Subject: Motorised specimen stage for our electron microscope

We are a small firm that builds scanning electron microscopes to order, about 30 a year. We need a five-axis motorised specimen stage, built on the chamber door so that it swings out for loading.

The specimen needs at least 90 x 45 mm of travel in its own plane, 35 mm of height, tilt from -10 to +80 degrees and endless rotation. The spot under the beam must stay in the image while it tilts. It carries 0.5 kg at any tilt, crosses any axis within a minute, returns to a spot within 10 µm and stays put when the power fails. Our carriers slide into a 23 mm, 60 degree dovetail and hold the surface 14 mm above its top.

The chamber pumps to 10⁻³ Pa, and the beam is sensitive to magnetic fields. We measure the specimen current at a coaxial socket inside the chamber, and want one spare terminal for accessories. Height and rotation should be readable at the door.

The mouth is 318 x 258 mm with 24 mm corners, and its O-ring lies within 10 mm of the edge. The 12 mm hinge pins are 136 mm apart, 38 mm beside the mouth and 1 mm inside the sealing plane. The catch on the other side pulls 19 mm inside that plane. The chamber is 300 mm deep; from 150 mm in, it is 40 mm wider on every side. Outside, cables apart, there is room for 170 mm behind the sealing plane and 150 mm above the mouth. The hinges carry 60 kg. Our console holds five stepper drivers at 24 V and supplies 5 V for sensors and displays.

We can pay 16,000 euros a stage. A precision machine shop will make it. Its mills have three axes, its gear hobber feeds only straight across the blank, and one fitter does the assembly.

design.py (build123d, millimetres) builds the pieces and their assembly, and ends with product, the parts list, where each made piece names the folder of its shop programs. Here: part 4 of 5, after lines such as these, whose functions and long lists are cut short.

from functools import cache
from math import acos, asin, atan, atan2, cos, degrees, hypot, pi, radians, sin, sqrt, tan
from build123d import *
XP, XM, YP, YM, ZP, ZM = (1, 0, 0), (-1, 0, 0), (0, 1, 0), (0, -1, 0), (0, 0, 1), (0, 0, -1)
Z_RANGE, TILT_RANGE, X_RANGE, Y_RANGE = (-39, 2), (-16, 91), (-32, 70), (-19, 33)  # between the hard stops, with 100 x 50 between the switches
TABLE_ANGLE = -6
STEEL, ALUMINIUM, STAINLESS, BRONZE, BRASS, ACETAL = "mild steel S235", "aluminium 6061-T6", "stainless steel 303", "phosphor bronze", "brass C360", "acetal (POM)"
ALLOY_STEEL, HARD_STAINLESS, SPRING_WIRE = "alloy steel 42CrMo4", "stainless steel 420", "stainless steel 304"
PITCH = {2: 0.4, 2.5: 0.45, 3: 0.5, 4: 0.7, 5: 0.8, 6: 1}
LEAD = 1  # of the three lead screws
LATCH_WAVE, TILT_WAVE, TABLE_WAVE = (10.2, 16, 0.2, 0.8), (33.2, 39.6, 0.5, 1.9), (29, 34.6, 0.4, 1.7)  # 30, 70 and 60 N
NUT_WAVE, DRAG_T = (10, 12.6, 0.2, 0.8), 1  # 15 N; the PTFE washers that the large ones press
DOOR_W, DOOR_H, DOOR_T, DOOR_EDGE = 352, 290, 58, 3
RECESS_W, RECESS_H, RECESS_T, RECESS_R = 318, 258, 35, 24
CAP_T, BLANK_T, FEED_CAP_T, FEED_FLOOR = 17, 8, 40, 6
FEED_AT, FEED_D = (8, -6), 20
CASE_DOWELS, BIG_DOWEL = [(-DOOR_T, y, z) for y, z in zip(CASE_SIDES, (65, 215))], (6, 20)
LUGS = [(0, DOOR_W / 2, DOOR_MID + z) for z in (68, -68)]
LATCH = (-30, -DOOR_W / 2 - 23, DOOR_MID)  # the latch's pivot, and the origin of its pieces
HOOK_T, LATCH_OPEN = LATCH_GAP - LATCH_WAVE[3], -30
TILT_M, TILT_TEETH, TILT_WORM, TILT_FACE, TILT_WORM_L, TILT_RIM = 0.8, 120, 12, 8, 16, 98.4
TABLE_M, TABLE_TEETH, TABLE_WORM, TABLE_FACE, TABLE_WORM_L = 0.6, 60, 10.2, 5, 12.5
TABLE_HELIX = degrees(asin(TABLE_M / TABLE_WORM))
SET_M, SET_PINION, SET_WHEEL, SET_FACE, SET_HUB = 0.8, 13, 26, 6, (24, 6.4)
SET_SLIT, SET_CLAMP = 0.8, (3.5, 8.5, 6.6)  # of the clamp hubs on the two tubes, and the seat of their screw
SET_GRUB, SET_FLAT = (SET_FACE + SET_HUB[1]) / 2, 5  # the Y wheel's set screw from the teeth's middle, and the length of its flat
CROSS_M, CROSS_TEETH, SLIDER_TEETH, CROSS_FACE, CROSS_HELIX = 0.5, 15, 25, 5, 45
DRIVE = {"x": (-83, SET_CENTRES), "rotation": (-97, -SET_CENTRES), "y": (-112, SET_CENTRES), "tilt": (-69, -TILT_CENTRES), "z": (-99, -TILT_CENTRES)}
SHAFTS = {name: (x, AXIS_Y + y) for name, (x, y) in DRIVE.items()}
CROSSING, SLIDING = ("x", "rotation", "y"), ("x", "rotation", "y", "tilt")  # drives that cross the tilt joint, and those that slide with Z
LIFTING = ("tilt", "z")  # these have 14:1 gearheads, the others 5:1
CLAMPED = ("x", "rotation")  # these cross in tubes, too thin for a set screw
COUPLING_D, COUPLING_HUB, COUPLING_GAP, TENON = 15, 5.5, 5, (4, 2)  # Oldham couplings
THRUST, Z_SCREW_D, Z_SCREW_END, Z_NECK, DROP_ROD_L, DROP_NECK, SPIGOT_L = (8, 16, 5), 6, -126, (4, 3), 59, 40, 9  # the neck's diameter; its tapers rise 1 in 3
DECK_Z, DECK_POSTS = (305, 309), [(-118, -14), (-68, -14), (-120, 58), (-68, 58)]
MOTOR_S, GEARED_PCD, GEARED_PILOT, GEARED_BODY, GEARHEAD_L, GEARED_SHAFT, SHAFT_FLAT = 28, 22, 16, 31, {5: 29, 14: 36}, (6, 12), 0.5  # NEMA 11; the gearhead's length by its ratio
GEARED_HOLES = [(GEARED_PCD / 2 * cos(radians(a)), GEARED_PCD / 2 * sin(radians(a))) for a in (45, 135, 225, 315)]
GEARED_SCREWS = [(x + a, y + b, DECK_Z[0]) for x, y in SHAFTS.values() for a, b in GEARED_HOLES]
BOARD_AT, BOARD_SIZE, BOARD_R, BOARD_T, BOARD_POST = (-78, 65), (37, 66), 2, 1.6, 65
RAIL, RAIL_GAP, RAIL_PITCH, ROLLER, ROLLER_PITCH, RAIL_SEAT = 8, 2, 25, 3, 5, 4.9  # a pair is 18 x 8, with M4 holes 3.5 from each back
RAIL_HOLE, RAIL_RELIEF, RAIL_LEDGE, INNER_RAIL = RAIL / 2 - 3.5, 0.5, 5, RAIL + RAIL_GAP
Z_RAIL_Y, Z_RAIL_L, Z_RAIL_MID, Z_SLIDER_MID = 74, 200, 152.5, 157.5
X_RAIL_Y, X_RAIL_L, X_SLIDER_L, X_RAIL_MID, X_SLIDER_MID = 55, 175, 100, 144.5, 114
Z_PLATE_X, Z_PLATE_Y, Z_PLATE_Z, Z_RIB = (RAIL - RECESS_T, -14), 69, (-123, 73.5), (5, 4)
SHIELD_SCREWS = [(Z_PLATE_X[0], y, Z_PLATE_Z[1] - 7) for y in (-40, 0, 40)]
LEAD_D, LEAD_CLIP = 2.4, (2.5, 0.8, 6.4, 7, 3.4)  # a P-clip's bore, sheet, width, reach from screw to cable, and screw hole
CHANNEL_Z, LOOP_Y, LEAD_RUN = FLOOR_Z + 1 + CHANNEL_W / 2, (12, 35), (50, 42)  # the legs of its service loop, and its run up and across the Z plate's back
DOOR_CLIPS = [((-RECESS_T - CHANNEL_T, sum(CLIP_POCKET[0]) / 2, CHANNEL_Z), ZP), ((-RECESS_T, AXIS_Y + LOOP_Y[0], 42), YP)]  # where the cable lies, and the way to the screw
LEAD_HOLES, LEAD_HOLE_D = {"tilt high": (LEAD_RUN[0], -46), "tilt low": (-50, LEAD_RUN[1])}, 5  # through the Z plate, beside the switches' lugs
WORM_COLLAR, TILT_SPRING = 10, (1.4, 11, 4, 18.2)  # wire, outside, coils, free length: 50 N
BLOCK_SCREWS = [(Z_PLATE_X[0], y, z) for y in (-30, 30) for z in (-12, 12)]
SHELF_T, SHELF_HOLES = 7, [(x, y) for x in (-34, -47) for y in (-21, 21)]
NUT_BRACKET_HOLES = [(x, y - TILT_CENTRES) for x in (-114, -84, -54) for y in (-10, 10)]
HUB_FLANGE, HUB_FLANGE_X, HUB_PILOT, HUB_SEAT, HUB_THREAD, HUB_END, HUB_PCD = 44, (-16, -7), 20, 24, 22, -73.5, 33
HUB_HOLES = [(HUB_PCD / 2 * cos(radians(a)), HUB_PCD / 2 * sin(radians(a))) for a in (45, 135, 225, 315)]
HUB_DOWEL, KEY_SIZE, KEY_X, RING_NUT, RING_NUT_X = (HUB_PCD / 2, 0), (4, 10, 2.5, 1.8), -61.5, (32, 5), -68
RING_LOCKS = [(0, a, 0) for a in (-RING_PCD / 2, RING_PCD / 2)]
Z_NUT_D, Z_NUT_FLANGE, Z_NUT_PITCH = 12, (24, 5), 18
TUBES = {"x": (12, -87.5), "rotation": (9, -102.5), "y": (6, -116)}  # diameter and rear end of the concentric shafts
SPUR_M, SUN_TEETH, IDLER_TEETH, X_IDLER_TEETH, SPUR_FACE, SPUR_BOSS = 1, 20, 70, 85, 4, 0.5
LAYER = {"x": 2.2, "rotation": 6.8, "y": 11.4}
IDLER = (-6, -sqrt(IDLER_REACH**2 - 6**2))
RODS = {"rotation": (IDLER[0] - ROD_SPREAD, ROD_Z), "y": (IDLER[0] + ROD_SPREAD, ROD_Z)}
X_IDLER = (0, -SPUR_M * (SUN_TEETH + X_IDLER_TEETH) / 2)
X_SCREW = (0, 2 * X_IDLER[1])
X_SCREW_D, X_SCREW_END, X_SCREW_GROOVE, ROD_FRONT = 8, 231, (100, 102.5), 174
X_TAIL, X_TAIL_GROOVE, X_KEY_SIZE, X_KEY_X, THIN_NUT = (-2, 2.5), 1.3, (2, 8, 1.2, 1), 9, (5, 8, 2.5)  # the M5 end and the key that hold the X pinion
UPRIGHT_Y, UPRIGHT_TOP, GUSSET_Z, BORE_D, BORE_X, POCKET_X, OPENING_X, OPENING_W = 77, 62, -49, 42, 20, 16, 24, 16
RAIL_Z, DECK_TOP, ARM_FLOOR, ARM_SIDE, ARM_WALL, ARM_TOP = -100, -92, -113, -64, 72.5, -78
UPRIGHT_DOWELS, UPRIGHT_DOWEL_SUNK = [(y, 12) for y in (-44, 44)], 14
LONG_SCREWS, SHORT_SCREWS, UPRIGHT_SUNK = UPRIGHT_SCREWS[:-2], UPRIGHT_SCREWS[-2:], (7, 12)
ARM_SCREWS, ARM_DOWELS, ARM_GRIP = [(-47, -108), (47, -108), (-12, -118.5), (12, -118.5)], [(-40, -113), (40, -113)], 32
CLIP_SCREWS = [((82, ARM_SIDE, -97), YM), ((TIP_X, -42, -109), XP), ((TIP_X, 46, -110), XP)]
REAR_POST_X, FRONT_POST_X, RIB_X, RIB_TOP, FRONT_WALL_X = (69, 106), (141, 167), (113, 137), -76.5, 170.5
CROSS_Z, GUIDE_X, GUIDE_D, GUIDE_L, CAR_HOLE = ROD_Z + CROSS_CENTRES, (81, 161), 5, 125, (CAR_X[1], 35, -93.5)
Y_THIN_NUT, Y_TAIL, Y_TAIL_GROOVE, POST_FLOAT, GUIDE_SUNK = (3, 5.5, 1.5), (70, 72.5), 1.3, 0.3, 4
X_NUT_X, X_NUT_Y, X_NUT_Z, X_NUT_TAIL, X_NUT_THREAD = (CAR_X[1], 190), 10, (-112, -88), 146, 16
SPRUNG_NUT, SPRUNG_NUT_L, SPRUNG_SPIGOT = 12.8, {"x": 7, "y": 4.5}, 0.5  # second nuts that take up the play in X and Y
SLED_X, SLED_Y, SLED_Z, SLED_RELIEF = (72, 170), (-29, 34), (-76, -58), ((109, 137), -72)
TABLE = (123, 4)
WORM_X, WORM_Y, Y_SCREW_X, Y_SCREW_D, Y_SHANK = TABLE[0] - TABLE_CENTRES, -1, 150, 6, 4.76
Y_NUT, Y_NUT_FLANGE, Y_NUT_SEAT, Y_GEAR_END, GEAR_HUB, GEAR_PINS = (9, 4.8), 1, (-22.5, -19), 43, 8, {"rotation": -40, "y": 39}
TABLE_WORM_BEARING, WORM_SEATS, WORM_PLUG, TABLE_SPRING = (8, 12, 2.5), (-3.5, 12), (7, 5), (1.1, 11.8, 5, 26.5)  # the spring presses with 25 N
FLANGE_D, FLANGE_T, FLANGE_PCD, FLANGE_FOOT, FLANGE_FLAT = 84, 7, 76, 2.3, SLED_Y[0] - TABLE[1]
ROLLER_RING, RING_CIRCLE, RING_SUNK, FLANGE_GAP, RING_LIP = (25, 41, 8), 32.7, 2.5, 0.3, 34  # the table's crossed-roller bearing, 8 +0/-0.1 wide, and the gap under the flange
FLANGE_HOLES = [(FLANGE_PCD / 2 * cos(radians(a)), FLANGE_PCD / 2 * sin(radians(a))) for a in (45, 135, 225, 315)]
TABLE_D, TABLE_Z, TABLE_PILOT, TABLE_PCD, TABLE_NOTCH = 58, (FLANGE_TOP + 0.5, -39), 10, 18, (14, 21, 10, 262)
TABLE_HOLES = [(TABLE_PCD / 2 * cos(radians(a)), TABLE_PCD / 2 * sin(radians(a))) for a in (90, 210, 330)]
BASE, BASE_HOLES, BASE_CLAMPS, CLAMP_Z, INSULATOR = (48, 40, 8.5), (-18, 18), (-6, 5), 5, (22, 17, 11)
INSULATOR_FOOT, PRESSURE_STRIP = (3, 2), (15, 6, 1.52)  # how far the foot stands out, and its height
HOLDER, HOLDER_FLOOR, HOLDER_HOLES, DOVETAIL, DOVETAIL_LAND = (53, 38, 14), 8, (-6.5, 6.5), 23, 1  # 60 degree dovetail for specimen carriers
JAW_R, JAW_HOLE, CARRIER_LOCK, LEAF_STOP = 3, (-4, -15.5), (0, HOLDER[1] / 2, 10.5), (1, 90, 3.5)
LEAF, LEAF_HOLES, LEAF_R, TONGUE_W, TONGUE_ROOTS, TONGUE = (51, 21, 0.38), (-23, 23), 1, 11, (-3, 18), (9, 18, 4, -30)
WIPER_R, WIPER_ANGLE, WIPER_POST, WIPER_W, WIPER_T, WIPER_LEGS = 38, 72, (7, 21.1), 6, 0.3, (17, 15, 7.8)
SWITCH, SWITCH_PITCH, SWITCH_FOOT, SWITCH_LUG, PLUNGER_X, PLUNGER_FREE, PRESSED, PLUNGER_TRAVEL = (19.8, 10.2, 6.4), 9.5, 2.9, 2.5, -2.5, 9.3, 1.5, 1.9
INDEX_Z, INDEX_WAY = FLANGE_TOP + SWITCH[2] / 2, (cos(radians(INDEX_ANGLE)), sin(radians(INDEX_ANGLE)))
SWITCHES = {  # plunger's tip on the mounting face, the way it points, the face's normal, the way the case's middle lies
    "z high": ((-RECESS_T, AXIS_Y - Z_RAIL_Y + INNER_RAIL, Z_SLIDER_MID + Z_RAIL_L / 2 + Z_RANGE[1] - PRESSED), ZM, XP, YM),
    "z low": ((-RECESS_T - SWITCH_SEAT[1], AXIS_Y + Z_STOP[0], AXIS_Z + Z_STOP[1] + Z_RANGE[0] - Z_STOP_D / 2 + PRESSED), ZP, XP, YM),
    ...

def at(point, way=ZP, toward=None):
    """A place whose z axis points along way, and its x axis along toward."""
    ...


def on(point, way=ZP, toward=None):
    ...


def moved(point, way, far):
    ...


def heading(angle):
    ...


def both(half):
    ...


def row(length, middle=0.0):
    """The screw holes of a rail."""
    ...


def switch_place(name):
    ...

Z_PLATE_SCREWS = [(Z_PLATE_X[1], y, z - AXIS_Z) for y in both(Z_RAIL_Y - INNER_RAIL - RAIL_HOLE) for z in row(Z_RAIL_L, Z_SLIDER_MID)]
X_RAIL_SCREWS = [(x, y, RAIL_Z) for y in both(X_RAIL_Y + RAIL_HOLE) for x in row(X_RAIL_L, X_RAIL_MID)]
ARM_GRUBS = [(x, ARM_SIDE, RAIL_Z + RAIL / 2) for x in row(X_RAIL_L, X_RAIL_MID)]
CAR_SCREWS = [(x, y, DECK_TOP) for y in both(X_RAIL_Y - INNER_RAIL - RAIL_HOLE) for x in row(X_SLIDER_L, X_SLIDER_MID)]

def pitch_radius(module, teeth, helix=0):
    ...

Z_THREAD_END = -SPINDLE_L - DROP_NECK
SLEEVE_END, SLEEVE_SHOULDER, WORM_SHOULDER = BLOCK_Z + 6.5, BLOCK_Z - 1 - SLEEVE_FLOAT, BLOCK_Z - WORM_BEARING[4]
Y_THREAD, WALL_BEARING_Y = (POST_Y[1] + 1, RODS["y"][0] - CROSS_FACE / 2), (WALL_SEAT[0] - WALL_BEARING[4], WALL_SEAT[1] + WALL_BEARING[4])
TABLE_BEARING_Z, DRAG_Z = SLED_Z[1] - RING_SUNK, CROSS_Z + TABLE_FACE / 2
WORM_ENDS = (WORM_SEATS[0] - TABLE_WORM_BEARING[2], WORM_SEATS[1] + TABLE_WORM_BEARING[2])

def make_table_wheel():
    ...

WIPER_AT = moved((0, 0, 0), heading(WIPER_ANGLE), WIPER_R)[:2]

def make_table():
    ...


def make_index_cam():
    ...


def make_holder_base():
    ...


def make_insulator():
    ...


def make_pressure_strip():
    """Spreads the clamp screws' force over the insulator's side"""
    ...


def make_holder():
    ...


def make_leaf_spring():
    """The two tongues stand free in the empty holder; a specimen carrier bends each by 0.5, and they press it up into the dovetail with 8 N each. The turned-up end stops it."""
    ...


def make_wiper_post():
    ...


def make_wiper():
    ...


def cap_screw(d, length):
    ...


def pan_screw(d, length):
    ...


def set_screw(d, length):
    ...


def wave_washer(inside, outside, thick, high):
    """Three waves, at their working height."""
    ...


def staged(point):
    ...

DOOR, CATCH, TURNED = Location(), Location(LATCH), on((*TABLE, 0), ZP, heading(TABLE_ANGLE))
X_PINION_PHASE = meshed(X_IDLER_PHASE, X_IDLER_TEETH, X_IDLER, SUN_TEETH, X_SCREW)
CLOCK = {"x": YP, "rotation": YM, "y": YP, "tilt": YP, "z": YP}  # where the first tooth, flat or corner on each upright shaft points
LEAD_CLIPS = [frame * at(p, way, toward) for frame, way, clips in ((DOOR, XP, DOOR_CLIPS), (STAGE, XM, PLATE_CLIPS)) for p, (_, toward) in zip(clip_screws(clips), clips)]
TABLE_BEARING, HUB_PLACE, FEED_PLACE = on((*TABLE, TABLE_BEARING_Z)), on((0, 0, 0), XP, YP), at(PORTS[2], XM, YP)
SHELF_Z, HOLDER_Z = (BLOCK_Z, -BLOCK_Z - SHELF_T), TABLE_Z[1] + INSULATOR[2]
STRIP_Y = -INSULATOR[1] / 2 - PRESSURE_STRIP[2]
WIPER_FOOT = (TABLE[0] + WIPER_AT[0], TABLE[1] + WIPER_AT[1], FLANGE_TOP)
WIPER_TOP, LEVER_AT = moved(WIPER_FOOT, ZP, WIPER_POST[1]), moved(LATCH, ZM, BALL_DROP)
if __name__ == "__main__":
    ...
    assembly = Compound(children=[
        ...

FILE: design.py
        on((*TABLE, DRAG_Z + DRAG_T)) * wave_washer(*TABLE_WAVE),  # Table drag spring-1
        on(moved(WIPER_FOOT, ZM, FLANGE_T - 0.5), ZM) * set_screw(3, 12),  # Wiper stud-1
        on(WIPER_FOOT) * make_wiper_post(),  # Wiper post-1
        on(WIPER_TOP, ZP, heading(WIPER_ANGLE + 180)) * make_wiper(),  # Wiper-1
        on(moved(WIPER_TOP, ZP, WIPER_T)) * pan_screw(2, 5),  # Wiper screw-1
        TURNED * make_table(),  # Table-1
        TURNED * at((0, TABLE_D / 2, INDEX_Z), YP) * make_index_cam(),  # Index cam-1
        TURNED * Location((0, 0, CROSS_Z)) * make_table_wheel(),  # Table wheel-1
        *[TURNED * at((*p, CROSS_Z - TABLE_FACE / 2 + 3.2), ZM) * cap_screw(3, 16) for p in TABLE_HOLES],  # Table wheel screw
        TURNED * Location((0, 0, TABLE_Z[1])) * make_holder_base(),  # Holder base-1
        *[TURNED * Location((x, 0, TABLE_Z[1] + BASE[2] - 3.3)) * cap_screw(3, 10) for x in BASE_HOLES],  # Base screw
        TURNED * Location((0, 0, TABLE_Z[1])) * make_insulator(),  # Insulator-1
        TURNED * at((0, -INSULATOR[1] / 2, TABLE_Z[1] + INSULATOR_FOOT[1]), YM, XP) * make_pressure_strip(),  # Pressure strip-1
        *[TURNED * at((x, STRIP_Y - 12, TABLE_Z[1] + CLAMP_Z), YM) * pan_screw(3, 12) for x in BASE_CLAMPS],  # Clamp screw
        TURNED * Location((0, 0, HOLDER_Z)) * make_holder(),  # Specimen holder-1
        *[TURNED * Location((x, 0, HOLDER_Z + HOLDER_FLOOR - 3.2)) * cap_screw(3, 12) for x in HOLDER_HOLES],  # Holder screw
        TURNED * Location((0, 0, HOLDER_Z)) * at(moved(CARRIER_LOCK, YP, 1), YP) * set_screw(3, 6),  # Carrier lock screw-1
        TURNED * Location((0, 0, HOLDER_Z + HOLDER_FLOOR)) * make_leaf_spring(),  # Leaf spring-1
        *[TURNED * Location((x, 0, HOLDER_Z + HOLDER_FLOOR + LEAF[2])) * pan_screw(2, 5) for x in LEAF_HOLES],  # Leaf screw
    ])

    GREY, PLATED, AGED, HARD = "#b9bcc2 paint", "#9c8d70 nickel", "#5e4428 bronze", "hardened steel, 60 HRC"

    def thread(male, d, start, end, pitch=None):
        return {"male": male, "d": d, "pitch": pitch or PITCH[d], "from": list(start), "to": list(end)}

    def along_z(male, d, start, end, pitch=None):
        return [thread(male, d, (0, 0, start), (0, 0, end), pitch)]

    def made(material, finish, *names, **more):
        return {name: {"folder": name.lower().replace(" ", "_"), "material": material, "finish": finish, **more} for name in names}

    def standard(bought, *names, finish="blackened steel"):
        return {name: {"bought": bought, "finish": finish} for name in names}

    def unit(bought, material, finish, grams, **more):
        """The parts of one bought unit, each with its grams."""
        return {name: {"bought": bought, "material": material, "finish": finish, "grams": g, **more} for name, g in grams.items()}

    def gear_set(k, grams):
        """A steel and a bronze screw gear, bought as a bored and matched pair; they have no housing of their own."""
        bought = f"crossed helical reducer set 13:26, module 0.8, bores 10 and {TUBES[k][0]}, with a {'clamp' if k in CLAMPED else 'set screw'} hub"
        screw = thread(False, 2.5, (-SET_SLIT / 2, *SET_CLAMP[1:]), (-8, *SET_CLAMP[1:])) if k in CLAMPED else thread(False, 3, (0, SET_HUB[0] / 2, SET_GRUB), (0, TUBES[k][0] / 2, SET_GRUB))
        return {**unit(bought, STAINLESS, "steel", {f"{k.capitalize()} set pinion": 4.1}), **unit(bought, BRONZE, "bronze", {f"{k.capitalize()} set wheel": grams}, threads=[screw])}

    def wave_spring(use, size, newtons, grams):
        return unit(f"wave spring washer for {use}, {size[1]:g} x {size[0]:g} x {size[2]:g}, {newtons} N", "spring steel", "steel", grams, flexible=True)

    def one(*names):
        return [f"{name}-1" for name in names]

    def copies(name, *numbers):
        return [f"{name}-{k}" for k in numbers]

    def every(name, count):
        return copies(name, *range(1, (count if isinstance(count, int) else len(count)) + 1))

    def put(what, way=None, travel=None, **more):
        return {"put": [what] if isinstance(what, str) else what, **({"from": list(way), "travel": travel} if way else {}), **more}

    def built(name, steps, way, travel):
        """A sub-assembly that is built aside and then fitted."""
        return [{"group": name, "steps": steps}, put("@" + name, way, travel)]

    def pressed(*pairs):
        return [[a, b, "press"] for a, b in pairs]

    def hinge(name, carrier, point, axis, **more):
        return {"name": name, "type": "hinge", "on": carrier, "moves": more.pop("moves", name), "at": list(point), "axis": list(axis), **more}

    def slide(name, carrier, moves, point, axis, span):
        return {"name": name, "type": "slide", "on": carrier, "moves": moves, "at": list(point), "axis": list(axis), "range": list(span)}

    def couple(follows, drive, ratio, follower, driver, **more):
        return {"follows": follows, "drive": drive, "ratio": ratio, "between": [follower, driver], **more}

    def cable(d, colour, *runs):
        """Runs are a body and the points that move with it; the cable passes each point in the direction of its neighbours, or in one that follows the point's three numbers."""
        points = [(body, Vector(p[:3]), p[3:]) for body, *path in runs for p in path]
        ways = [Vector(way or points[min(k + 1, len(points) - 1)][1] - points[max(k - 1, 0)][1]).normalized() for k, (_, _, way) in enumerate(points)]
        return {"d": d, "finish": f"{colour} plastic", "through": [[body, list(p), list(way)] for (body, p, _), way in zip(points, ways)]}

    def clipped(number, way):
        """The two points where the cable enters and leaves one of its clips."""
        middle = tuple((LEAD_CLIPS[number - 1] * Location((-LEAD_CLIP[3], 0, LEAD_CLIP[0] / 2 + LEAD_CLIP[1]))).position)
        return [(*moved(middle, way, far), *way) for far in both(LEAD_CLIP[2] / 2)]

    def twisted(colours, starts, *runs, ends, d=0.8, lay=24):
        """Cores that are laid round one another along the same runs, each from a start to an end of its own."""
        cores = [[] for _ in colours]
        for body, *path in runs:
            centre = Spline(*path) if len(path) > 2 else Line(*path)
            count = max(1, round(4 * centre.length / lay))
            side = (centre % 0).cross(Vector(1, 1, 1))
            for k in range(count + 1):
                point, way = centre @ (k / count), centre % (k / count)
                side = (side - way * side.dot(way)).normalized()
                for n, core in enumerate(cores):
                    turn = pi * k / 2 + 2 * pi * n / len(cores)
                    out, radius = side * cos(turn) + way.cross(side) * sin(turn), 0.55 * d / sin(pi / len(cores))
                    core.append([body, list(point + out * radius), list((way + way.cross(out) * 2 * pi * radius / lay).normalized())])
        for core, start, end in zip(cores, starts, ends):
            core.insert(0, [core[0][0], list(start), list((Vector(core[0][1]) - Vector(start)).normalized())])
            core.append([core[-1][0], list(end), list((Vector(end) - Vector(core[-1][1])).normalized())])
        return [{"d": d, "finish": f"{colour} plastic", "through": core} for colour, core in zip(colours, cores)]

    COM, NC = -8, 8

    def lug(name, x, beyond=0):
        """The end of a switch's solder lug."""
        return tuple((switch_place(name) * Location((x, -SWITCH_FOOT - SWITCH_LUG - beyond, 0))).position)

    def pin(angle, beyond=0):
        """A pin on the feedthrough's inner face."""
        return tuple((FEED_PLACE * Location(moved((*FEED_AT, -5 - beyond), heading(angle), 5.5))).position)

    def socket(x, y, z=8):
        """The top of a plug on the board."""
        return (BOARD_AT[0] + x, BOARD_AT[1] + y, DECK_Z[1] + BOARD_POST + BOARD_T + z)

    PINK, BUFF, PORT_MOUTH = "#f0b4a4", "#9c8d70", (-49, -117, 52)
    CORES = {"spare": PINK, "earth": "red", "x low": "red", "x high": "red", "common": "black", "rotation index": "black", "y low": "yellow", "y high": "yellow"}
    PINS = {name: pin(150 + 30 * k) for k, name in enumerate([*CORES, "z high", "z low", "tilt high", "tilt low"])}
    SPLICE = {name: (237, 34, 60 + 1.1 * k) for k, name in enumerate(CORES)}  # soldered and sleeved, beyond the near tip clip
    LEAD_START, Z_HIGH_SLEEVE, Z_LOW_BREAK = (-50, -126, 38), ((-17, -72, 26), (-26, -24, 271)), (-33, 46, CHANNEL_Z - 1)  # where cores enter and leave their sleeves
    LEAD_BACK = Z_PLATE_X[0] - LEAD_CLIP[0] / 2 - LEAD_CLIP[1]
    TILT_BREAK = {name: (staged((LEAD_BACK, *p)), staged((Z_PLATE_X[1] + 1, *p))) for name, p in LEAD_HOLES.items()}
    X_SPLICE, Y_SPLICE, INDEX_SPLICE, SPARE_SPLICE = (197, 39, 73), (187, 112, 106), (186, 115, 104), (236, 126, 87)
    MOTOR_LEADS = {"x": [(-90, 100, 365), (-90, 102, 370), (-90, 101, 378), (-88, 97, 386)], "y": [(-106, 72, 365), (-104, 67.5, 366), (-99, 66.5, 371), (-97.5, 67, 377), (-94, 71, 385)],
                   "rotation": [(-104, 56, 365), (-103, 60, 366), (-99, 61, 371), (-97.5, 60.5, 377), (-94, 58, 385)],
                   "z": [(-91, 24, 372), (-90, 28, 375), (-89, 30.5, 382)], "tilt": [(-75, 24, 372), (-75, 28, 375), (-75, 30, 382)]}
    SWITCH_NO = {name: k + 1 for k, name in enumerate(SWITCHES)}
    SHAFT_NO = {name: k + 1 for k, name in enumerate(SHAFTS)}
    ROD_NO = {name: k + 1 for k, name in enumerate(RODS)}
    CARRIER = {"z": "door", "tilt": "z carriage", "x": "cradle", "y": "x carriage", "rotation": "y carriage"}
    STRIKERS = dict(zip(SWITCHES, one("Z moving rail", "Z stop pin", "Stop block", "Stop block", "X carriage", "X carriage", "Striker", "Striker", "Index cam")))
    MOTOR = dict(zip(SHAFTS, map(list, zip(every("Stepper motor", CROSSING) + every("Geared motor", LIFTING), every("Stepper output", CROSSING) + every("Geared motor output", LIFTING)))))
    SPINDLE = dict(zip(SHAFTS, every("Spindle", SLIDING) + one("Z screw")))
    SLEEVE = {**{k: f"Pinion sleeve-{SHAFT_NO[k]}" for k in CROSSING}, "tilt": "Tilt worm-1"}
    SEALS, HUBS, HUB_SCREWS = ({k: copies(name, 2 * n - 1, 2 * n) for k, n in SHAFT_NO.items()} for name in ("Spindle seal", "Coupling hub", "Coupling set screw"))
    TUBE = dict(zip(CROSSING, one("Outer tube", "Middle tube", "Inner shaft")))
    SUN, SET_PINIONS, SET_WHEEL_OF, SLIDER = ({k: f"{k.capitalize()} {name}-1" for k in CROSSING} for name in ("sun gear", "set pinion", "set wheel", "slider gear"))
    WHEEL_SCREW = dict(zip(CROSSING, every("Wheel clamp screw", CLAMPED) + one("Wheel set screw")))
    IDLERS = {"x": "X idler gear-1", **{k: f"Idler gear-{n}" for k, n in ROD_NO.items()}}

    def switches(axis):
        names = [name for name in SWITCHES if name.split()[0] == axis]
        numbers = [SWITCH_NO[name] for name in names]
        return copies("Limit switch", *numbers), copies("Switch plunger", *numbers), copies("Switch screw", *[2 * n - k for n in numbers for k in (1, 0)])

    def fit_switches(axis, way):
        cases, plungers, screws = switches(axis)
        return [*[put(list(pair), way, 20) for pair in zip(cases, plungers)], put(screws, way, 15)]

    def with_switches(axis):
        return switches(axis)[0] + switches(axis)[2]

    def fit_clips(way, *numbers):
        return [put(copies("Lead clip", *numbers), way, 8), put(copies("Lead clip screw", *numbers), way, 10)]

    def ways(axis, way):
        return [put(copies(f"{axis} fixed rail", n) + copies(f"{axis} moving rail", n), way, 40) for n in (1, 2)]

    def bearing(name, number, way, travel=30):
        return put(copies(name, number) + copies(name + " inner ring", number), way, travel)

    def gland_steps(k):
        seals = [put(seal, in_place="opened") for seal in (f"Gland seal-{SHAFT_NO[k]}", *SEALS[k])]
        return built(f"{k} gland", [put(f"Gland-{SHAFT_NO[k]}"), *seals], ZP, 35)

    def spindle_steps(k):
        rod = [put(f"Drop rod-{SHAFT_NO[k]}", ZM, 15)] if k in SLIDING else []
        coupling = [put(HUBS[k][0], ZP, 10), put(HUB_SCREWS[k][0], tuple(Vector(ZP).cross(Vector(CLOCK[k]))), 8), put(f"Coupling disc-{SHAFT_NO[k]}", ZP, 5)]
        return built(f"{k} spindle", [put(SPINDLE[k]), *rod, *coupling], ZP, 210)

    def motor_steps(k):
        """Its half of the coupling is made fast on the bench, and plugs into the other as the deck comes down."""
        return built(f"{k} motor", [put(MOTOR[k]), put(HUBS[k][1], ZM, 10), put(HUB_SCREWS[k][1], CLOCK[k], 8)], ZP, 25)

    Z_CARRIAGE_STEPS = [
        put("Z plate-1"), put("Bearing block-1", XM, 20), put(every("Block screw", BLOCK_SCREWS), XP, 25), put("Z stop pin-1", XM, 15), *fit_clips(XM, 5),
        put(copies("Shelf dowel", 1, 2), ZP, 12), put(copies("Shelf dowel", 3, 4), ZM, 12), *ways("Z", XM), put(every("Z plate screw", Z_PLATE_SCREWS), XP, 25),
        bearing("Tilt bearing", 1, XP), *built("hub", [put("Tilt hub-1"), put("Hub bush-1", XM, 10), put("Hub bush-2", XP, 10)], XP, 70), put("Hub spacer-1", XM, 50), bearing("Tilt bearing", 2, XM),
        put("Parallel key-1", YP, 40), put("Tilt drag spring-1", XM, 25), put("Tilt drag washer-1", XM, 25), put("Tilt wheel-1", XM, 25), put("Ring nut-1", XM, 10),
        put(every("Ring nut lock screw", RING_LOCKS), XM, 10), *fit_switches("tilt", XP), put("Hub dowel-1", XP, 15), put("Tilt plate-1", XP, 15), put(every("Hub screw", HUB_HOLES), XP, 20), put("Tilt stop pin-1", XP, 25),
        put(every("Upright dowel", UPRIGHT_DOWELS), XP, 10), put(IDLERS["x"], XP, 10), put("X idler stud-1", XP, 15),
        *[step for k in CROSSING for step in (*built(f"{k} shaft", [put(TUBE[k]), put(SUN[k], XP, 15)], XP, 140), put(SET_WHEEL_OF[k], XM, 20), put(WHEEL_SCREW[k], CLOCK[k] if k in CLAMPED else ZP, 20))],
        *[step for k in CROSSING for step in built(f"{k} sleeve", [put(SLEEVE[k]), put(SET_PINIONS[k], ZM, 35)], CLOCK[k], 60)], *built("tilt worm", [put("Tilt worm-1"), put("Tilt worm spring-1", ZP, 25)], YM, 30),
        *built("top shelf", [put("Shelf-1"), put(copies("Shelf bush", 1, 2, 3), ZM, 10), bearing("Tilt worm bearing", 1, ZM), put("Z nut-1", ZM, 10), put(every("Z nut screw", 2), ZP, 15)], ZP, 30),
        {"group": "bottom shelf", "steps": [put("Shelf-2"), put(copies("Shelf bush", 4, 5, 6), ZP, 10), bearing("Tilt worm bearing", 2, ZP), put("Nut bracket-1", ZP, 10),
                                            put(copies("Nut bracket screw", *range(7, 13)), ZM, 20)]}, put("@bottom shelf", path=[[0, 0, -60], [-100, 0, 0]]),
        put(copies("Shelf screw", 1, 2, 3, 4) + every("Nut bracket screw", NUT_BRACKET_HOLES), ZP, 20), put(copies("Shelf screw", 5, 6, 7, 8), ZM, 20), *fit_clips(XM, 3, 4, 6, 7),
        put("Shield-1", ZP, 20), put(every("Shield screw", SHIELD_SCREWS), XM, 10)]
    DECK_STEPS = [put("Motor deck-1"), *[step for k in SHAFTS for step in motor_steps(k)], put(every("Geared motor screw", GEARED_SCREWS), ZM, 25)]
    Y_CARRIAGE_STEPS = [
        put("Y carriage-1"), put("Y nut-1", YM, 15), put("Nut spring-2", YM, 10), put("Y sprung nut-1", YM, 10), put(every("Near guide bush", 2), YM, 10), put(every("Far guide bush", 2), YP, 10),
        bearing("Table bearing", 1, ZP), put("Table flange-1", ZP, 10), put(every("Flange screw", FLANGE_HOLES), ZP, 15), put("Table-1", ZP, 25), put("Index cam-1", heading(TABLE_ANGLE + 90), 8),
        put("Table drag spring-1", ZM, 15), put("Table drag washer-1", ZM, 15), bearing("Table worm bearing", 1, YP, 45), put("Table worm-1", YP, 45), bearing("Table worm bearing", 2, YP),
        put("Table worm spring-1", YP, 25), put("Worm plug-1", YP, 8),
        put("Table wheel-1", ZM, 20, lead=360 * pitch_radius(TABLE_M, TABLE_TEETH, TABLE_HELIX) * radians(1) / tan(radians(TABLE_HELIX)), at=list(staged((*TABLE, CROSS_Z)))),
        put(every("Table wheel screw", TABLE_HOLES), ZM, 25), put("Striker-1", XP, 10), put(every("Striker screw", 2), XP, 20), *fit_switches("rotation", ZP)]
    HOLDER_STEPS = [
        put("Wiper stud-1", ZP, 10), put("Wiper post-1", ZP, 10), put("Insulator-1", ZP, 15), put("Holder base-1", ZP, 20), put(every("Base screw", 2), ZP, 20), put("Pressure strip-1", ZP, 15),
        put(every("Clamp screw", 2), heading(TABLE_ANGLE - 90), 15), put("Wiper-1", ZP, 10), put("Wiper screw-1", ZP, 10), put("Specimen holder-1", ZP, 10), put(every("Holder screw", 2), ZP, 25),
        put("Leaf spring-1", ZP, 10), put(every("Leaf screw", 2), ZP, 15), put("Carrier lock screw-1", heading(TABLE_ANGLE + 90), 8)]
    X_CARRIAGE_STEPS = [
        put("X carriage-1"), put(copies("Slider bush", 1, 2), XM, 20), put(copies("Slider bush", 3, 4), XP, 20),
        put(SLIDER["rotation"], XM, 60), put(SLIDER["y"], XP, 60), put("Snap ring-1", XP, 10), put("Snap ring-2", XM, 25),
        put("Rear post-1", ZP, 10), put(every("Rear post screw", 2), ZM, 15), bearing("Wall bearing", 1, YM, 10)]

    CRADLE_STEPS = [
        put("Upright-1"), put(copies("Rod bush", 1, 2), XM, 20), put(copies("Rod bush", 3, 4), XP, 15), bearing("X screw bearing", 2, XP),
        *built("arm", [put("Arm-1"), put(every("Arm dowel", 2), XM, 12)], XP, 12), put(every("Arm screw", ARM_SCREWS), XM, 70), put("X stop pin-1", ZP, 30), *fit_switches("x", ZP),
        put("X screw-1", XP, 235), put("X spacer-1", XM, 35), bearing("X screw bearing", 1, XM), put("X key-1", path=[[0, *(4 * a for a in heading(X_PINION_PHASE)[:2])], [-20, 0, 0]]),
        put("X pinion-1", XM, 20), put("X pinion nut-1", XM, 8), *ways("X", ZP), put(every("X rail screw", X_RAIL_SCREWS), ZP, 30), put(every("Rail set screw", ARM_GRUBS), YM, 10),
        *built("x carriage", X_CARRIAGE_STEPS, ZP, 50), put(every("Carriage screw", CAR_SCREWS), ZP, 35), put("Post bush-1", YP, 8),
        put("X sprung nut-1", XP, 100), put("Nut spring-1", XP, 100), put("X nut-1", XP, 100), put(every("X nut screw", 2), XP, 25), put(every("Drive rod", 2), XP, 230),
        put("Rotation gear-1", ZP, 20), put("Y gear-1", ZP, 20), *built("y carriage", Y_CARRIAGE_STEPS, ZP, 30), put("Y screw-1", YM, 135),
        put("Y spacer-1", YP, 12), bearing("Wall bearing", 2, YP, 10), put("Y screw nut-1", YP, 8),
        *built("front post", [put("Front post-1"), bearing("Post bearing", 1, YP, 8)], YM, 5), put(every("Front post screw", 2), YM, 15),
        put(every("Guide rod", 2), YP, 130), put(every("Guide rod screw", 2), YM, 10), put("Guide set screw-1", ZP, 10), put("Guide set screw-2", XP, 10),
        put("Cross rod-1", YP, 130), put("Wall bush-1", YP, 10), put(every("Gear pin", RODS), ZP, 25),
        *fit_switches("y", XP), *built("lead eye", [put("Lead eye-1"), put("Lead loop-1", ZP, 5)], ZP, 10), put("Eye screw-1", ZP, 10), *HOLDER_STEPS,
        put(every("Rod pinion", 2), XM, 20), put("Bridge-1", XM, 25), put(every("Bridge screw", 2), XP, 20),
        put(every("Keeper", 2), XP, 15), put(every("Keeper screw", 2), XP, 20), put(IDLERS["y"], XM, 20), put(IDLERS["rotation"], XM, 15), put("Idler stud-1", XM, 25), put("Stud screw-1", XP, 20),
        put("Stop block-1", ZP, 10), put("Stop block screw-1", ZP, 20), put("Terminal block-1", YP, 10), put("Terminal screw-1", YP, 40), put("Solder pin-1", XP, 12), put("Tag screw-1", ZP, 15),
        put("Cable clip-1", YM, 10), put("Side clip screw-1", YM, 10), put(copies("Cable clip", 2, 3), XP, 10), put(every("Tip clip screw", 2), XP, 12)]

    product = {
        "name": "Motorised five-axis SEM specimen stage on its chamber door",
        "yearly": 30,
        "part_of": "scanning electron microscope",
        "pieces": {
            **made(STEEL, GREY, "Door", inside=PLATED),
            **made(STEEL, GREY, "Gear case", "Case cover", "Port cap", "Feedthrough cap", inside=PLATED),
            **made(STEEL, "nickel", "Hinge lug", "Latch bracket", "Latch hook", "Tilt plate", "Shelf", "Nut bracket", "Bearing block"),
            **made(STEEL, "#7d7462 nickel", "Z plate", "Port blank"),
            **made(ALLOY_STEEL, "chrome", "Latch shaft", "Latch lever"),
            **made(STEEL, "chrome", "Latch grip"),
            **made(ALUMINIUM, GREY, "Top housing", "Lid"),
            **made(ALUMINIUM, "aluminium", "Motor deck", "Upright", "Arm", "X carriage", "Y carriage", "Rear post", "Front post", "Keeper", "Specimen holder"),
            **made(STAINLESS, "stainless steel", "Spindle", "Drive rod", "Cross rod", "Table worm", "Pinion sleeve", "Outer tube", "Inner shaft", "Hub spacer", "X spacer", "Y spacer",
                   "X sun gear", "Rotation sun gear", "Y sun gear", "Rod pinion", "X pinion", "Idler stud", "X idler stud", "Rotation gear", "Y gear", "Table"),
            **made(HARD_STAINLESS, "stainless steel", "Tilt worm"),
            **made(SPRING_WIRE, "stainless steel", "Tilt worm spring", "Table worm spring"),
            **made(STAINLESS, "stainless steel", "Z screw", threads=along_z(True, Z_SCREW_D, Z_SCREW_END, Z_THREAD_END, LEAD)),
            **made(STAINLESS, "stainless steel", "X screw", threads=along_z(True, X_SCREW_D, X_SCREW_GROOVE[1], X_SCREW_END, LEAD) + along_z(True, THIN_NUT[0], *X_TAIL)),
            **made(STAINLESS, "stainless steel", "Y screw", threads=along_z(True, Y_SCREW_D, *Y_THREAD) + along_z(True, Y_THIN_NUT[0], *Y_TAIL)),
            **made(STEEL, "nickel", "Tilt hub", threads=along_z(True, HUB_THREAD, HUB_END, RING_NUT_X - 1.1, 1)),
            **made(STAINLESS, "stainless steel", "Ring nut", threads=along_z(False, HUB_THREAD, 0, RING_NUT[1], 1)),
            **made(BRONZE, "bronze", "Z nut", threads=along_z(False, Z_SCREW_D, -Z_NUT_FLANGE[1], SHELF_T, LEAD)),
            **made(BRONZE, AGED, "X nut", threads=[thread(False, X_SCREW_D, (X_NUT_TAIL, *X_SCREW), (X_NUT_TAIL + X_NUT_THREAD, *X_SCREW), LEAD)]),
            **made(BRONZE, "bronze", "Y nut", threads=along_z(False, Y_SCREW_D, -Y_NUT_FLANGE, Y_NUT[1])),
            **made(BRONZE, "bronze", "X sprung nut", threads=along_z(False, X_SCREW_D, -SPRUNG_NUT_L["x"], SPRUNG_SPIGOT, LEAD)),
            **made(BRONZE, "bronze", "Y sprung nut", threads=along_z(False, Y_SCREW_D, -SPRUNG_NUT_L["y"], SPRUNG_SPIGOT)),
            **made(BRONZE, "bronze", "Table wheel", "Middle tube", "Gland", "Thrust ring"),
            **made(BRONZE, AGED, "Stop block", "Rotation slider gear", "Y slider gear", "Bridge", "Holder base"),
            **made(BRONZE, "bronze", "Leaf spring", "Wiper", flexible=True),
            **made(BRASS, "brass", "Gib", "Striker", "Drop rod", "Idler gear", "X idler gear", "Worm plug", "Index cam"),
            **made("brass C260", "brass", "Lead eye", "Pressure strip"),
            **made("nickel silver", "nickel", "Lead loop"),
            **made("stainless steel 304", "stainless steel", "Shield", "Floor bracket"),
            **made(ACETAL, "black plastic", "Terminal block", "Wiper post"),
            **made(ACETAL, "white plastic", "Insulator"),
            **made("FR4", "green", "Junction board"),
            **made(STAINLESS, "stainless steel", "Table flange", threads=[thread(False, 3, (*WIPER_AT, FLANGE_GAP), (*WIPER_AT, FLANGE_T))]),
            **standard("ISO4762 M2.5x5", "Eye screw", "Tag screw"), **standard("ISO4762 M2.5x8", "Rear post screw"),
            **standard("ISO4762 M2.5x10", "Gib screw", "Wheel clamp screw"), **standard("ISO4762 M2.5x16", "Striker screw"),
            **standard("ISO4762 M3x6", "Side clip screw", "Flange screw"), **standard("ISO4762 M3x8", "Geared motor screw", "Front post screw"),
            **standard("ISO4762 M3x10", "Z rail screw", "X rail screw", "Bridge screw", "Terminal screw"), **standard("ISO4762 M3x10", "Base screw", finish="stainless steel"),
            **standard("ISO4762 M3x12", "Z nut screw", "Stud screw"), **standard("ISO4762 M3x12", "Holder screw", finish="stainless steel"), **standard("ISO4762 M3x12", "Lid screw", finish="brass"),
            **standard("ISO4762 M3x16", "X nut screw"), **standard("ISO4762 M3x16", "Table wheel screw", finish="stainless steel"),
            **standard("ISO4762 M4x6", "Bracket screw"), **standard("ISO4762 M4x8", "Deck screw", "Tip clip screw", "Relief screw", "Carriage screw"), **standard("ISO4762 M4x12", "Cover screw"),
            **standard("ISO4762 M4x10", "Port screw", "Hub screw", "Stop block screw"), **standard("ISO4762 M4x16", "Z plate screw", "Shelf screw", "Nut bracket screw"),
            **standard("ISO4762 M4x30", "Upright screw"), **standard("ISO4762 M4x25", "Lower upright screw"), **standard("ISO4762 M4x40", "Arm screw"), **standard("ISO4762 M5x10", "Latch screw"), **standard("ISO4762 M5x16", "Block screw"),
            **standard("ISO4762 M6x12", "Lug screw"), **standard("ISO4762 M6x50", "Case screw"),
            **standard("ISO7045 M2x5", "Counter screw", "Wiper screw", "Leaf screw", finish="stainless steel"), **standard("ISO7045 M2x10", "Switch screw", finish="stainless steel"),
            **standard("ISO7045 M3x6", "Board screw", "Shield screw", "Keeper screw", "Lead clip screw", "Guide rod screw", finish="stainless steel"), **standard("ISO7045 M3x12", "Clamp screw", finish="stainless steel"),
            **standard("ISO4026 M3x3", "Guide set screw"), **standard("ISO4026 M3x4", "Coupling set screw", "Rail set screw"), **standard("ISO4026 M3x6", "Carrier lock screw", finish="stainless steel"),
            **standard("ISO4026 M3x8", "Wheel set screw"), **standard("ISO4026 M3x10", "Gib set screw"), **standard("ISO4026 M3x12", "Wiper stud"), **standard("ISO4026 M2.5x5", "Ring nut lock screw"),
            **standard("ISO2338 4x16", "Hub dowel", "Arm dowel", "Shelf dowel", finish="steel"), **standard("ISO2338 6x20", "Case dowel", "Upright dowel", finish="steel"),
            **standard("ISO4035 M5", "X pinion nut", finish="stainless steel"), **standard("ISO4035 M3", "Y screw nut", finish="stainless steel"),
            **unit("hardened dowel pin 4 m6 x 20, steel, ISO 8734", HARD, "steel", {"X stop pin": 1.97, "Hook pin": 1.97}),
            **unit("hardened dowel pin 6 m6 x 20, steel, ISO 8734", HARD, "steel", {"Tilt stop pin": 4.4}),
            **unit("hardened dowel pin 6 m6 x 24, steel, ISO 8734", HARD, "steel", {"Z stop pin": 5.3}),
            **wave_spring("a 10 mm shaft", LATCH_WAVE, 30, {"Wave washer": 0.19}), **wave_spring("bearing 6203", TILT_WAVE, 70, {"Tilt drag spring": 1.44}),
            **wave_spring("bearing 6202", TABLE_WAVE, 60, {"Table drag spring": 0.88}), **wave_spring("bearing 624", NUT_WAVE, 15, {"Nut spring": 0.072}),
            **unit("PTFE thrust washer 33 x 40 x 1", "PTFE", "white plastic", {"Tilt drag washer": 0.8}),
            **unit("PTFE thrust washer 29 x 35 x 1", "PTFE", "white plastic", {"Table drag washer": 0.6}),
            **standard("ORING 61x2.5", "Port seal", finish="black rubber"), **standard("ORING 8x1.5", "Spindle seal", finish="black rubber"), **standard("ORING 11.5x1.5", "Gland seal", finish="black rubber"),
            **standard("ORING 22x1.5", "Feedthrough seal", finish="black rubber"),  # all in FKM; seals, screws, gears and rods run in vacuum grease
            **unit("O-ring 237 x 2.5, FKM", "rubber FKM", "black rubber", {"Case seal": 7}),
            **unit("rubber grommet for a 10 mm hole and a 7 mm cable, 5 mm panel", "rubber", "black rubber", {"Cable grommet": 0.5}),
            **unit("flanged sintered bush 12 x 16 x 18, flange 22 x 2", "sintered bronze", "bronze", {"Hinge bush": 13}),
            **unit("flanged plain bush 8 x 10 x 7.5, flange 15, plastic", ACETAL, "grey plastic", {"Shelf bush": 0.45}),
            **unit("flanged plain bush 4 x 5.5 x 4, flange 9.5, plastic", ACETAL, "grey plastic", {"Rod bush": 0.12, "Post bush": 0.12}),
            **unit("flanged plain bush 5 x 7 x 5, flange 11, plastic", ACETAL, "#12805a plastic", {"Near guide bush": 0.22}),
            **unit("PTFE-lined plain bush 5 x 7 x 5", "steel", "steel", {"Far guide bush": 0.7}),
            **unit("PTFE-lined plain bush 8 x 10 x 12", "steel", "steel", {"Slider bush": 2.5}),
            **unit("PTFE-lined plain bush 12 x 14 x 8", "steel", "steel", {"Hub bush": 2.5}),
            **unit("flanged dry sintered bush for vacuum 4 x 8 x 6, flange 10", "sintered bronze", "bronze", {"Wall bush": 1.8}),
            **unit("flanged ball bearing F6805, 25 x 37 x 7, C3", "stainless steel 420", "steel", {"Tilt bearing": 16, "Tilt bearing inner ring": 8}),
            **unit("crossed roller bearing 25 x 41 x 8, split outer ring, preloaded, 3.83 kN", "stainless steel 420", "steel", {"Table bearing": 29, "Table bearing inner ring": 21}),
            **unit("flanged ball bearing F688, 8 x 16 x 5", "stainless steel 420", "steel", {"Tilt worm bearing": 3.3, "Tilt worm bearing inner ring": 1.3}),
            **unit("ball bearing MR128, 8 x 12 x 2.5", "stainless steel 420", "steel", {"Table worm bearing": 0.55, "Table worm bearing inner ring": 0.3}),
            **unit("ball bearing MR84, 4 x 8 x 3", "stainless steel 420", "steel", {"Post bearing": 0.4, "Post bearing inner ring": 0.2}),
            **unit("flanged ball bearing MF84, 4 x 8 x 3", "stainless steel 420", "steel", {"Wall bearing": 0.45, "Wall bearing inner ring": 0.2}),
            **unit("flanged ball bearing F686, 6 x 13 x 5", "stainless steel 420", "steel", {"X screw bearing": 2.1, "X screw bearing inner ring": 0.9}),
            **unit("thrust ball bearing F8-16M, 8 x 16 x 5", "bearing steel 100Cr6", "steel", {"Thrust bearing": 2.9, "Thrust bearing shaft washer": 1.5}),
            **unit("crossed roller way, size 3 x 200", "stainless steel 420", "steel", {"Z fixed rail": 95}),
            **unit("crossed roller way, size 3 x 200", "stainless steel 420", "steel", {"Z moving rail": 90}, threads=[thread(False, 4, (x, -RAIL_HOLE, RAIL), (x, -RAIL_HOLE, 0)) for x in row(Z_RAIL_L)]),
            **unit("crossed roller way, size 3 x 175 and 100", "stainless steel 420", "steel", {"X fixed rail": 84}),
            **unit("crossed roller way, size 3 x 175 and 100", "stainless steel 420", "steel", {"X moving rail": 45}, threads=[thread(False, 4, (x, -RAIL_HOLE, RAIL), (x, -RAIL_HOLE, 0)) for x in row(X_SLIDER_L)]),
            **unit("hardened and ground shaft 5 h6 x 125, one end tapped M3", "stainless steel 420", "steel", {"Guide rod": 19}, threads=along_z(False, 3, 0, 6)),
            **gear_set("x", 40), **gear_set("rotation", 45), **gear_set("y", 57),
            **unit("throated worm wheel, module 0.8, 120 teeth, for a 12 mm single-start right-hand worm, bored 24 and keyed", BRONZE, "bronze", {"Tilt wheel": 525}),
            **unit("NEMA 11 stepper motor with 14:1 planetary gearhead, 0.6 N m, 0.67 A", "steel", "black paint", {"Geared motor": 205}, threads=[thread(False, 3, (*p, 0), (*p, 5)) for p in GEARED_HOLES]),
            **unit("NEMA 11 stepper motor with 14:1 planetary gearhead, 0.6 N m, 0.67 A", "steel", "steel", {"Geared motor output": 4.5}),
            **unit("NEMA 11 stepper motor with 5:1 planetary gearhead, 0.27 N m, 0.67 A", "steel", "black paint", {"Stepper motor": 180}, threads=[thread(False, 3, (*p, 0), (*p, 5)) for p in GEARED_HOLES]),
            **unit("NEMA 11 stepper motor with 5:1 planetary gearhead, 0.27 N m, 0.67 A", "steel", "steel", {"Stepper output": 4.5}),
            **unit("Oldham coupling 15 x 16, bores 6, 1.6 N m", ALUMINIUM, "aluminium", {"Coupling hub": 2.3}, threads=[thread(False, 3, (COUPLING_D / 2, 0, COUPLING_HUB / 2), (GEARED_SHAFT[0] / 2, 0, COUPLING_HUB / 2))]),
            **unit("Oldham coupling 15 x 16, bores 6, 1.6 N m", ACETAL, "black plastic", {"Coupling disc": 0.86}),
            **unit("limit microswitch 19.8 x 10.2 x 6.4, gold contacts, 0.1 A, 1.4 mm overtravel, its solder lugs cropped to 2.5 mm", "PBT-GF30", "black plastic", {"Limit switch": 1.8, "Switch plunger": 0.02}),
            **unit("electronic up/down position counter, 6 digits, 5 V, step, direction and reset inputs, panel mounting", "ABS", "black plastic", {"Counter": 7}),
            **unit("12-pin vacuum feedthrough M20 x 1, 3 A", "stainless steel 304", "steel", {"Feedthrough": 46}, threads=along_z(True, FEED_D, 0, -FEED_FLOOR - 3, 1)),
            **unit("coaxial plug for the specimen current", BRASS, "nickel", {"Specimen current plug": 9}),
            **unit("32-pin keyed circular plug, 2 A a pin", "aluminium 6061-T6", "nickel", {"Console plug": 28}),
            **unit("hexagon pillar M4 x 10 with a 10 mm stud, brass", BRASS, "brass", {"Deck post": 3.8}, threads=along_z(True, 4, 0, -10) + along_z(False, 4, 10, 2)),
            **unit("hexagon pillar M3 x 65 with a 6 mm stud, brass", BRASS, "brass", {"Board post": 14}, threads=along_z(True, 3, 0, -6) + along_z(False, 3, BOARD_POST, BOARD_POST - 8)),
            **unit("parallel key DIN6885 A 4 x 4 x 10, steel C45", "steel C45", "steel", {"Parallel key": 1.15}),
            **unit("parallel key DIN6885 A 2 x 2 x 8, steel C45", "steel C45", "steel", {"X key": 0.24}),
            **unit("slotted spring pin ISO 8752 1.5 x 8, heavy duty, 1.58 kN", "spring steel", "blackened steel", {"Gear pin": 0.066}, flexible=True),
            **unit("round wire snap ring DIN 7993 A8", "spring steel", "steel", {"Snap ring": 0.09}, flexible=True),
            **unit("knurled solder pin 2 x 10, silver-plated", BRASS, "nickel", {"Solder pin": 0.26}),
            **unit("nylon P-clip 7 mm", "PA6", "white plastic", {"Relief clip": 0.65}),
            **unit("nylon P-clip 2.5 mm", "PA6", "white plastic", {"Lead clip": 0.17}),
            **unit("nylon P-clip 4 mm", "PA6", "white plastic", {"Cable clip": 0.5})},
        "bodies": {
            "door": one("Door"),
            "latch": one("Latch hook", "Latch shaft", "Hook pin", "Latch lever", "Latch grip"),
            "z carriage": [*one("Z plate", "Z stop pin", "Shield", "Bearing block", "Nut bracket", "Z nut", "Tilt drag spring", "Tilt drag washer"), *every("Z moving rail", 2), *every("Z plate screw", Z_PLATE_SCREWS), *every("Shield screw", SHIELD_SCREWS),
                           *every("Block screw", BLOCK_SCREWS), *every("Shelf", 2), *every("Shelf screw", 8), *every("Shelf dowel", 4), *every("Shelf bush", 6), *every("Z nut screw", 2),
                           *every("Tilt bearing", 2), *every("Tilt worm bearing", 2), *with_switches("tilt"), *every("Nut bracket screw", 12),
                           *[copy for name in ("Lead clip", "Lead clip screw") for copy in every(name, LEAD_CLIPS)[len(DOOR_CLIPS):]]],
            "cradle": [*one("Upright", "Arm", "Tilt hub", "Parallel key", "Tilt wheel", "Ring nut", "Tilt plate", "Hub dowel", "X idler stud", "Idler stud", "Stud screw", "Bridge", "Stop block",
                            "Stop block screw", "X stop pin", "Tilt stop pin", "Terminal block", "Terminal screw", "Tag screw", "Solder pin", "Side clip screw", "Hub spacer"),
                       *[copy for name in ("Tilt bearing inner ring", "Ring nut lock screw", "Bridge screw", "Keeper", "Keeper screw", "X screw bearing", "Arm dowel", "Tip clip screw", "X fixed rail",
                                           "Hub bush", "Upright dowel") for copy in every(name, 2)],
                       *every("Hub screw", HUB_HOLES), *every("Upright screw", LONG_SCREWS), *every("Lower upright screw", SHORT_SCREWS), *every("Rod bush", 4), *every("Arm screw", ARM_SCREWS), *every("Cable clip", CLIP_SCREWS),
                       *every("X rail screw", X_RAIL_SCREWS), *every("Rail set screw", ARM_GRUBS), *with_switches("x")],
            "x carriage": [*one("X carriage", "X nut", "X sprung nut", "Nut spring", "Rear post", "Front post", "Lead eye", "Lead loop", "Eye screw", "Post bush", "Wall bush", "Post bearing"),
                           *every("Carriage screw", CAR_SCREWS), *every("Slider bush", 4), *with_switches("y"),
                           *[copy for name in ("X moving rail", "X nut screw", "Rear post screw", "Front post screw", "Guide rod", "Guide rod screw", "Guide set screw", "Wall bearing") for copy in every(name, 2)]],
            "y carriage": [*one("Y carriage", "Y nut", "Y sprung nut", "Striker", "Table worm spring", "Worm plug", "Table flange", "Table bearing", "Table drag washer", "Table drag spring",
                                "Wiper stud", "Wiper post", "Wiper", "Wiper screw"), "Nut spring-2", *every("Flange screw", FLANGE_HOLES), *with_switches("rotation"),
                           *[copy for name in ("Near guide bush", "Far guide bush", "Striker screw", "Table worm bearing") for copy in every(name, 2)]],
            "table": [*one("Table", "Index cam", "Table bearing inner ring", "Table wheel", "Holder base", "Insulator", "Pressure strip", "Specimen holder", "Leaf spring", "Carrier lock screw"),
                      *every("Table wheel screw", TABLE_HOLES), *[copy for name in ("Base screw", "Clamp screw", "Holder screw", "Leaf screw") for copy in every(name, 2)]],
            **{f"{k} spindle": [SPINDLE[k], MOTOR[k][1], *HUBS[k], *HUB_SCREWS[k], f"Coupling disc-{n}", f"Drop rod-{n}" if k in SLIDING else "Thrust bearing shaft washer-1"] for k, n in SHAFT_NO.items()},
            "tilt sleeve": [*one("Tilt worm", "Tilt worm spring"), *every("Tilt worm bearing inner ring", 2)],
            **{f"{k} sleeve": [SLEEVE[k], SET_PINIONS[k]] for k in CROSSING},
            **{f"{k} shaft": [TUBE[k], SUN[k], SET_WHEEL_OF[k], WHEEL_SCREW[k]] for k in CROSSING},
            **{f"{k} idler": [IDLERS[k]] for k in CROSSING},
            **{f"{k} rod": [f"Drive rod-{n}", f"Rod pinion-{n}"] for k, n in ROD_NO.items()},
            **{f"{k} slider": [SLIDER[k], f"Snap ring-{n}"] for k, n in ROD_NO.items()},
            "x screw": [*one("X screw", "X spacer", "X key", "X pinion", "X pinion nut"), *every("X screw bearing inner ring", 2)],
            "y screw": [*one("Y screw", "Y gear", "Post bearing inner ring", "Y spacer", "Y screw nut"), *every("Wall bearing inner ring", 2), "Gear pin-2"],
            "cross rod": one("Cross rod", "Rotation gear", "Gear pin"),
            "table worm": ["Table worm-1", *every("Table worm bearing inner ring", 2)],
            **{f"{name} plunger": [f"Switch plunger-{n}"] for name, n in SWITCH_NO.items()}},
        "joins": pressed(
            ("Hook pin-1", "Latch hook-1"), ("Latch lever-1", "Latch shaft-1"), ("Latch grip-1", "Latch lever-1"), ("Tilt stop pin-1", "Tilt plate-1"), ("Solder pin-1", "Terminal block-1"),
            *zip(every("Hinge bush", 2), every("Hinge lug", 2)), *[(copy, "Gear case-1") for copy in every("Gland", SHAFTS)], *[(copy, "Door-1") for copy in every("Case dowel", CASE_DOWELS)],
            ("Cable grommet-1", "Top housing-1"), *[(f"Drop rod-{SHAFT_NO[k]}", SPINDLE[k]) for k in SLIDING], ("Z stop pin-1", "Z plate-1"),
            *[(f"Shelf bush-{n + 1}", f"Shelf-{n // 3 + 1}") for n in range(6)], *zip(every("Tilt worm bearing", 2), every("Shelf", 2)),
            *[(SET_PINIONS[k], SLEEVE[k]) for k in CROSSING], *[(SUN[k], TUBE[k]) for k in CROSSING], *[(copy, "Bearing block-1") for copy in every("Tilt bearing", 2) + every("Shelf dowel", 4)],
            *[(copy, "Tilt hub-1") for copy in every("Hub bush", 2) + one("Hub dowel")], *[(copy, "Tilt plate-1") for copy in every("Upright dowel", UPRIGHT_DOWELS) + one("X idler stud")],
            *zip(every("Rod pinion", 2), every("Drive rod", 2)), *[(copy, "Upright-1") for copy in every("Rod bush", 4) + every("X screw bearing", 2)], *[(copy, "Arm-1") for copy in every("Arm dowel", 2) + one("X stop pin")],
            ("Post bush-1", "Rear post-1"), ("Post bearing-1", "Front post-1"), *[(copy, "X carriage-1") for copy in one("Wall bush") + every("Wall bearing", 2) + every("Slider bush", 4)],
            ("Gear pin-1", "Cross rod-1"), ("Gear pin-2", "Y screw-1"), ("Index cam-1", "Table-1"),
            *[(copy, "Y carriage-1") for copy in every("Near guide bush", 2) + every("Far guide bush", 2) + one("Y nut", "Worm plug")])
        + [[SET_WHEEL_OF[k], TUBE[k], "clamp"] for k in CLAMPED] + [["Lead loop-1", "Lead eye-1", "solder"]],
        "joints": [
            slide("z", "door", "z carriage", staged((-RECESS_T, 0, 0)), ZP, Z_RANGE),
            hinge("tilt", "z carriage", staged((0, 0, 0)), XM, moves="cradle", range=list(TILT_RANGE)),
            slide("x", "cradle", "x carriage", staged((X_SLIDER_MID, 0, RAIL_Z)), XP, X_RANGE),
            slide("y", "x carriage", "y carriage", staged((*TABLE, CROSS_Z)), YP, Y_RANGE),
            hinge("rotation", "y carriage", staged((*TABLE, SLED_Z[1])), ZP, moves="table"),
            hinge("latch", "door", LATCH, ZP, range=[LATCH_OPEN, 0], holds_by=one("Wave washer", "Latch hook")),
            *[hinge(f"{k} spindle", "door", (*SHAFTS[k], DOOR_H), ZP) for k in SHAFTS],
            *[hinge(f"{k} sleeve", "z carriage", staged((*DRIVE[k], 0)), ZP) for k in SLIDING],
            *[hinge(f"{k} shaft", "cradle", staged((0, 0, 0)), XP) for k in CROSSING],
            *[hinge(f"{k} idler", "cradle", staged((LAYER[k], *(X_IDLER if k == "x" else IDLER))), XP) for k in CROSSING],
            *[hinge(f"{k} rod", "cradle", staged((POCKET_X, *rod)), XP) for k, rod in RODS.items()],
            *[hinge(f"{k} slider", "x carriage", staged((RIB_X[0], *rod)), XP) for k, rod in RODS.items()],
            hinge("x screw", "cradle", staged((POCKET_X, *X_SCREW)), XP),
            hinge("y screw", "x carriage", staged((Y_SCREW_X, 0, CROSS_Z)), YP),
            hinge("cross rod", "x carriage", staged((WORM_X, 0, CROSS_Z)), YP),
            hinge("table worm", "y carriage", staged((WORM_X, TABLE[1], CROSS_Z)), YP),
            *[slide(f"{name} plunger", CARRIER[name.split()[0]], f"{name} plunger", tip if name.startswith("z") else staged(tip), -Vector(push), (0, PLUNGER_TRAVEL)) for name, (tip, push, _, _) in SWITCHES.items()]],
        "stops": [
            *[{"joint": "z", "at": end, "between": one("Z stop pin", "Door")} for end in Z_RANGE],
            *[{"joint": "tilt", "at": end, "between": one("Tilt stop pin", "Z plate")} for end in TILT_RANGE],
            {"joint": "x", "at": X_RANGE[0], "between": one("X carriage", "Upright")}, {"joint": "x", "at": X_RANGE[1], "between": one("X carriage", "X stop pin")},
            {"joint": "y", "at": Y_RANGE[0], "between": one("Near guide bush", "Rear post")}, {"joint": "y", "at": Y_RANGE[1], "between": one("Y carriage", "X carriage")},
            *[{"joint": "latch", "at": end, "between": one("Latch hook", "Latch bracket")} for end in (LATCH_OPEN, 0)]],
        "couples": [  # those of ratio 1 are no gears, but hexagon rods that slide in broached bores
            couple("z spindle", "z", -360 / LEAD, "Z screw-1", "Z nut-1"),
            couple("tilt sleeve", "tilt", -TILT_TEETH, "Tilt worm-1", "Tilt wheel-1"),
            *[couple("x screw", "x", -360 / LEAD, "X screw-1", nut) for nut in one("X nut", "X sprung nut")],
            couple("x idler", "x screw", -SUN_TEETH / X_IDLER_TEETH, IDLERS["x"], "X pinion-1"),
            *[couple("y screw", "y", -360 / LEAD, "Y screw-1", nut) for nut in one("Y nut", "Y sprung nut")],
            couple("y slider", "y screw", CROSS_TEETH / SLIDER_TEETH, SLIDER["y"], "Y gear-1"),
            couple("table worm", "rotation", TABLE_TEETH, "Table worm-1", "Table wheel-1"),
            couple("cross rod", "table worm", 1, "Cross rod-1", "Table worm-1"),
            couple("rotation slider", "cross rod", CROSS_TEETH / SLIDER_TEETH, SLIDER["rotation"], "Rotation gear-1"),
            *[couple(f"{k} rod", f"{k} slider", 1, f"Drive rod-{n}", SLIDER[k]) for k, n in ROD_NO.items()],
            *[couple(f"{k} idler", f"{k} rod", -SUN_TEETH / IDLER_TEETH, IDLERS[k], f"Rod pinion-{n}") for k, n in ROD_NO.items()],
            *[couple(f"{k} shaft", f"{k} idler", -(X_IDLER_TEETH if k == "x" else IDLER_TEETH) / SUN_TEETH, SUN[k], IDLERS[k]) for k in CROSSING],
            *[couple(f"{k} sleeve", f"{k} shaft", -CLOCK[k][1] * SET_WHEEL / SET_PINION, SET_PINIONS[k], SET_WHEEL_OF[k], unit=True) for k in CROSSING],
            *[couple(f"{k} spindle", f"{k} sleeve", 1, f"Drop rod-{SHAFT_NO[k]}", SLEEVE[k]) for k in SLIDING]],
        "followers": [{"joint": f"{name} plunger", "between": [f"Switch plunger-{n}", STRIKERS[name]], "toward": -1} for name, n in SWITCH_NO.items()],
        "springs": [
            {"copy": "Tilt worm spring-1", "from": ["tilt sleeve", list(staged((*DRIVE["tilt"], WORM_COLLAR)))], "to": ["tilt sleeve", list(staged((*DRIVE["tilt"], WORM_SHOULDER)))]},
            {"copy": "Table worm spring-1", "from": ["y carriage", list(staged((WORM_X, WORM_ENDS[1], CROSS_Z)))], "to": ["y carriage", list(staged((WORM_X, SLED_Y[1] - WORM_PLUG[1], CROSS_Z)))]}],
        "bends": [one("Wiper", "Specimen holder")],

        # Rated: half a gearhead's holding torque (a third above 600 rpm), so 300 N mm on tilt, 200 on Z and 90 on the others, less 28 for the spindle's seals and collar (75 to break out).
        # The sprung nuts and the concentric shafts take 33 N mm on X and 27 on Y, the shaft 12 on rotation, and the drag rings 0.13 N m of tilt and 0.1 N m of rotation.
        # What is left goes in at 0.54 N mm a newton on Z, 0.59 on X and 1.25 on Y, and at 30 N mm a newton metre on tilt and 136 on rotation.
        # Screws and worms lock themselves, so no axis has a brake. The drag rings hold cradle and table within their teeth's 0.06 of play; the controller ends every move from the same side.
        "drives": [
            {"joint": "z", "by": MOTOR["z"], "rated": 240, "peak": 450, "speed": 1},
            {"joint": "tilt", "by": MOTOR["tilt"], "rated": 6.5, "peak": 14, "speed": 2},
            {"joint": "x", "by": MOTOR["x"], "rated": 40, "peak": 100, "speed": 2.5, "with": "tilt"},
            {"joint": "y", "by": MOTOR["y"], "rated": 28, "peak": 60, "speed": 2.5, "with": "tilt"},
            {"joint": "rotation", "by": MOTOR["rotation"], "rated": 0.18, "peak": 0.45, "speed": 20, "with": "tilt"}],
        "stands": False, "mounted": every("Hinge bush", LUGS) + every("Hinge lug", LUGS),  # at work it hangs on the chamber's hinge pins
        "tools": [{"on": "Specimen holder-1", "at": list(staged((*TABLE, HOLDER_Z + HOLDER[2]))), "payload_kg": 0.5}],
